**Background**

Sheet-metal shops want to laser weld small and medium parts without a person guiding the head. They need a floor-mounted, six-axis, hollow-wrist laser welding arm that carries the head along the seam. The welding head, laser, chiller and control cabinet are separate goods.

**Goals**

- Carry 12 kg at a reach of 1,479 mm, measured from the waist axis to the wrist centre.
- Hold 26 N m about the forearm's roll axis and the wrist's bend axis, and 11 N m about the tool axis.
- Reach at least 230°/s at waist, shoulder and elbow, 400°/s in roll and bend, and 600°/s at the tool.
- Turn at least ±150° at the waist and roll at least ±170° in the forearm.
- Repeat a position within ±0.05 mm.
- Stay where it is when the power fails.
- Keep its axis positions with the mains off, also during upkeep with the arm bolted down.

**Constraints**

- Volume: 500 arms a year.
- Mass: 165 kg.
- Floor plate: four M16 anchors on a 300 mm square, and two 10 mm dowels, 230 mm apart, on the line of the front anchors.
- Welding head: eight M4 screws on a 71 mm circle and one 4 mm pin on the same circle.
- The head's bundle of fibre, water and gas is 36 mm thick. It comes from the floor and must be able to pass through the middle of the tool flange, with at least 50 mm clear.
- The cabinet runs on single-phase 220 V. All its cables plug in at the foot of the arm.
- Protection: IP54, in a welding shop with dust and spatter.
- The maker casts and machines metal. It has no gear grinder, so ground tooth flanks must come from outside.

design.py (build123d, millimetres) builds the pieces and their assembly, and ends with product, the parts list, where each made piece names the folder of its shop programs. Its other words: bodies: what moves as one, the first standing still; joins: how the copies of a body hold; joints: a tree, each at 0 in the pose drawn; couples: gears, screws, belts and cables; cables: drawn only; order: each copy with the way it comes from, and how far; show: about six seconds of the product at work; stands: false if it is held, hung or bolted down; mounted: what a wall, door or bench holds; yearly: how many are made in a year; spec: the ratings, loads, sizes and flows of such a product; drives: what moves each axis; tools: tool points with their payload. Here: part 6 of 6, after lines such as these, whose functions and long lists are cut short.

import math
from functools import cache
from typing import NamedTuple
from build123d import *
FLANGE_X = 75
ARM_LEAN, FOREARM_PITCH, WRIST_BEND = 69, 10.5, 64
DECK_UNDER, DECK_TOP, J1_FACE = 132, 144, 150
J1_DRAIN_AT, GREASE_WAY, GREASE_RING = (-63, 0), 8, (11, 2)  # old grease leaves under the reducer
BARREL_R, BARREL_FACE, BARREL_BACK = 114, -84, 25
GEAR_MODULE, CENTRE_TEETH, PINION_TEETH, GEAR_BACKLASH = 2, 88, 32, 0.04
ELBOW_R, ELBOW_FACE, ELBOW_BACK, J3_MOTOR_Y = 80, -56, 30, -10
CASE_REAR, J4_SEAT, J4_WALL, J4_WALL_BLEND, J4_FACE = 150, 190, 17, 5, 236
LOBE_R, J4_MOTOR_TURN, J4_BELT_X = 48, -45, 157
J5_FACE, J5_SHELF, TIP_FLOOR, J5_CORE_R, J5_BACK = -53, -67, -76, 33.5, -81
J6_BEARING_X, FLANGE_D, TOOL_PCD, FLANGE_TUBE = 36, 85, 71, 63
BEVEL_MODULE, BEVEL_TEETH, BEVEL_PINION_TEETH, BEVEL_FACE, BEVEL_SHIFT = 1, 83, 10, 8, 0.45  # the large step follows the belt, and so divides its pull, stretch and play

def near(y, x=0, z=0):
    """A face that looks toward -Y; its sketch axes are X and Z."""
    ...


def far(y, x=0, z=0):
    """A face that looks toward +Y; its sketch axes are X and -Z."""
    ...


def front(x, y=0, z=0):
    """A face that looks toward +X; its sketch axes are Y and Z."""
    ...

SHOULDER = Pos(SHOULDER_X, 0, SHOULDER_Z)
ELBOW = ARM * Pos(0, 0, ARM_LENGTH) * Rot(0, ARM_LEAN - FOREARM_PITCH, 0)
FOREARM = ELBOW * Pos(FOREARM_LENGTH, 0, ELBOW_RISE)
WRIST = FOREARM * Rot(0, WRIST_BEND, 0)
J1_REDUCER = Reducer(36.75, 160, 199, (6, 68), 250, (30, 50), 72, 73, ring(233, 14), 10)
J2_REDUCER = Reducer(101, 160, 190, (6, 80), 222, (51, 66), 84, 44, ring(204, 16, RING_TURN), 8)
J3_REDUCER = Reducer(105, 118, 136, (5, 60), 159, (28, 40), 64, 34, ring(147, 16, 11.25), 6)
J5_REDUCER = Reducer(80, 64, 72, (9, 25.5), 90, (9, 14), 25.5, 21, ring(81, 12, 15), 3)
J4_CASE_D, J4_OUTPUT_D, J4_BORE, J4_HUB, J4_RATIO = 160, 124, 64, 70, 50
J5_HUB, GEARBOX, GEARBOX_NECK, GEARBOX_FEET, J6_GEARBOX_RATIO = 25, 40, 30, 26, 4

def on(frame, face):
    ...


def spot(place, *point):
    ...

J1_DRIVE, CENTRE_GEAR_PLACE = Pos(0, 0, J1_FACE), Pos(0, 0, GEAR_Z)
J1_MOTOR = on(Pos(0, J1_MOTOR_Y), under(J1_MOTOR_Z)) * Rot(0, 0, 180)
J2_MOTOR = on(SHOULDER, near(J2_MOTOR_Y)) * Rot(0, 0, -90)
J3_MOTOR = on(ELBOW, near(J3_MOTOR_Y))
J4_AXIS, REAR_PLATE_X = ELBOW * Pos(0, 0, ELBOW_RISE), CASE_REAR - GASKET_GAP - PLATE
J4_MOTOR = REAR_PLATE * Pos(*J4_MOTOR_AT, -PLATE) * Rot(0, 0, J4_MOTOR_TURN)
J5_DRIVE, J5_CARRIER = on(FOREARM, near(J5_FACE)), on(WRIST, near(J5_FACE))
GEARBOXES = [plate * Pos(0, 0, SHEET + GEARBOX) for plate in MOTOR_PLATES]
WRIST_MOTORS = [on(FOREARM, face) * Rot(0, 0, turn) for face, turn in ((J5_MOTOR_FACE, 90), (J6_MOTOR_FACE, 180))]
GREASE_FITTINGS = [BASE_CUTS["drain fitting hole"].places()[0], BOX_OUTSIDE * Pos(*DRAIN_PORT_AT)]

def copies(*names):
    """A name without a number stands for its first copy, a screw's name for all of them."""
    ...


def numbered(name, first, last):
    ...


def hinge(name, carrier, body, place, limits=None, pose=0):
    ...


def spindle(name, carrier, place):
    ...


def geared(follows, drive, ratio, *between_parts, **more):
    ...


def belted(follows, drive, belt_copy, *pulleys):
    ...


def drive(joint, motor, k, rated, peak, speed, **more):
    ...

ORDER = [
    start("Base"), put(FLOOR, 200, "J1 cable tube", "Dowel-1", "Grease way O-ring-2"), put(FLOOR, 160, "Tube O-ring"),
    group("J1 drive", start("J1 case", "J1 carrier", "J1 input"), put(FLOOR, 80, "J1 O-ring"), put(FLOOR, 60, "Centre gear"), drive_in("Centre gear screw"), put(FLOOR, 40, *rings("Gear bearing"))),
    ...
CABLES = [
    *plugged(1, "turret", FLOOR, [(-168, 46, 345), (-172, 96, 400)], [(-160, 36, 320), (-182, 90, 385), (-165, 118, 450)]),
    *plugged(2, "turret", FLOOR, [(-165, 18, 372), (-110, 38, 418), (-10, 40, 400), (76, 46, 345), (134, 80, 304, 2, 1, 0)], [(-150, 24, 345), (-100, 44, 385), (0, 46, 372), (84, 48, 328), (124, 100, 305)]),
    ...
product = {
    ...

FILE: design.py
    "joints": [
        hinge("J1", "base", "turret", J1_DRIVE, (-168, 168)),
        hinge("J2", "turret", "upper arm", on(SHOULDER, near(BARREL_FACE)), (-150, 85), ARM_LEAN),
        hinge("J3", "upper arm", "elbow", on(ELBOW, near(ELBOW_FACE)), (-83.5, 175), FOREARM_PITCH - ARM_LEAN),
        hinge("J4", "elbow", "forearm", on(J4_AXIS, front(J4_FACE)), (-190, 190)),  # J3 ends at -83.5, so that the forearm clears the shoulder as it rolls
        hinge("J5", "forearm", "wrist", on(FOREARM, far(J5_FACE)), (-140, 140), WRIST_BEND),
        hinge("J6", "wrist", "flange", on(WRIST, front(J6_BEARING_X)), (-220, 220)),
        spindle("J1 input", "turret", CENTRE_GEAR_PLACE), spindle("J1 rotor", "turret", J1_MOTOR), spindle("J2 rotor", "turret", J2_MOTOR), spindle("J3 rotor", "elbow", J3_MOTOR),
        spindle("J4 input", "elbow", on(J4_AXIS, front(J4_BELT_X))), spindle("J4 rotor", "elbow", J4_MOTOR),
        spindle("J5 input", "forearm", J5_DRIVE), spindle("J5 gearbox", "forearm", GEARBOXES[0]), spindle("J5 rotor", "forearm", WRIST_MOTORS[0]),
        spindle("J6 shaft", "wrist", J5_DRIVE), spindle("J6 gearbox", "forearm", GEARBOXES[1]), spindle("J6 rotor", "forearm", WRIST_MOTORS[1]),
    ],
    "couples": [
        geared("J1 input", "J1", -J1_REDUCER.ratio, "J1 input", "J1 carrier", unit=True),
        geared("J1 rotor", "J1 input", CENTRE_TEETH / PINION_TEETH, "J1 pinion", "Centre gear"),
        geared("J2 rotor", "J2", J2_REDUCER.ratio, "J2 input", "J2 carrier", unit=True),
        geared("J3 rotor", "J3", -J3_REDUCER.ratio, "J3 input", "J3 carrier", unit=True),
        geared("J4 input", "J4", -J4_RATIO, "J4 wave generator", "J4 output", unit=True),
        belted("J4 rotor", "J4 input", "J4 belt-1", "J4 drive pulley", "J4 pulley"),
        geared("J5 input", "J5", J5_REDUCER.ratio, "J5 wave generator", "J5 output", unit=True),
        belted("J5 gearbox", "J5 input", "J5 belt-1", "Wrist drive pulley", "J5 pulley"),
        geared("J5 rotor", "J5 gearbox", 1, "J5 gearbox input", "J5 gearbox output", unit=True),
        geared("J6 shaft", "J6", -BEVEL_TEETH / BEVEL_PINION_TEETH, "Bevel pinion", "Bevel wheel"),
        belted("J6 gearbox", "J6 shaft", "J6 belt-1", "J6 drive pulley", "J6 pulley"),
        geared("J6 rotor", "J6 gearbox", J6_GEARBOX_RATIO, "J6 gearbox input", "J6 gearbox output", unit=True),
    ],
    "drives": [
        drive("J1", "Large", 1, 510, 1500, 265),  # 101:1 at 80%; 4460 rpm
        drive("J2", "Large", 2, 545, 1600, 255),  # 101:1 at 85%; 4290 rpm
        drive("J3", "J3", 1, 280, 840, 270),  # 105:1 at 85%; 4730 rpm
        drive("J4", "J4", 1, 62, 150, 450),  # 77.8:1 at 70%, less 0.2 N m for the wave generator's bearings; 5830 rpm
        drive("J5", "Wrist", 1, 36, 90, 450),  # 80:1 at 71%; 6000 rpm; the reducer sets the peak
        drive("J6", "J6", 1, 14, 24, 700, **{"with": "J5"}),  # 55.3:1 at 80%; 6460 rpm; the bevel pair sets the peak, at which the belt pulls 120 N
    ],
    "tools": [{"on": "Tool flange-1", "at": spot(WRIST, FLANGE_X, 0, 0), "payload_kg": 12}],
    "cables": CABLES,
    "order": ORDER,
    "show": [{"move": {"J1": -35, "J2": -80, "J3": 45, "J5": 10}, "seconds": 1.5},
             {"move": {"J2": -115, "J3": 95, "J4": 25, "J5": 20, "J6": -150}, "seconds": 0.9},
             {"move": {"J1": 35, "J2": -100, "J3": 60, "J4": -25, "J5": -10, "J6": 150}, "seconds": 2.2, "steady": True},
             {"move": {"J1": 0, "J2": 0, "J3": 0, "J4": 0, "J5": 0, "J6": 0}, "seconds": 1.5}],
    "stands": False,
    "mounted": copies("Base", *numbered("Anchor screw", 1, 4)),
    "spec": {"grams": 165000, "volts": 220, "ip": 54,
             "flows": [{"of": "grease", "bar": 0.3, "in": [*J1_DRAIN_AT, J1_FACE - 3], "out": spot(GREASE_FITTINGS[0], 0, 0, 17), "bore": 6}]},
}
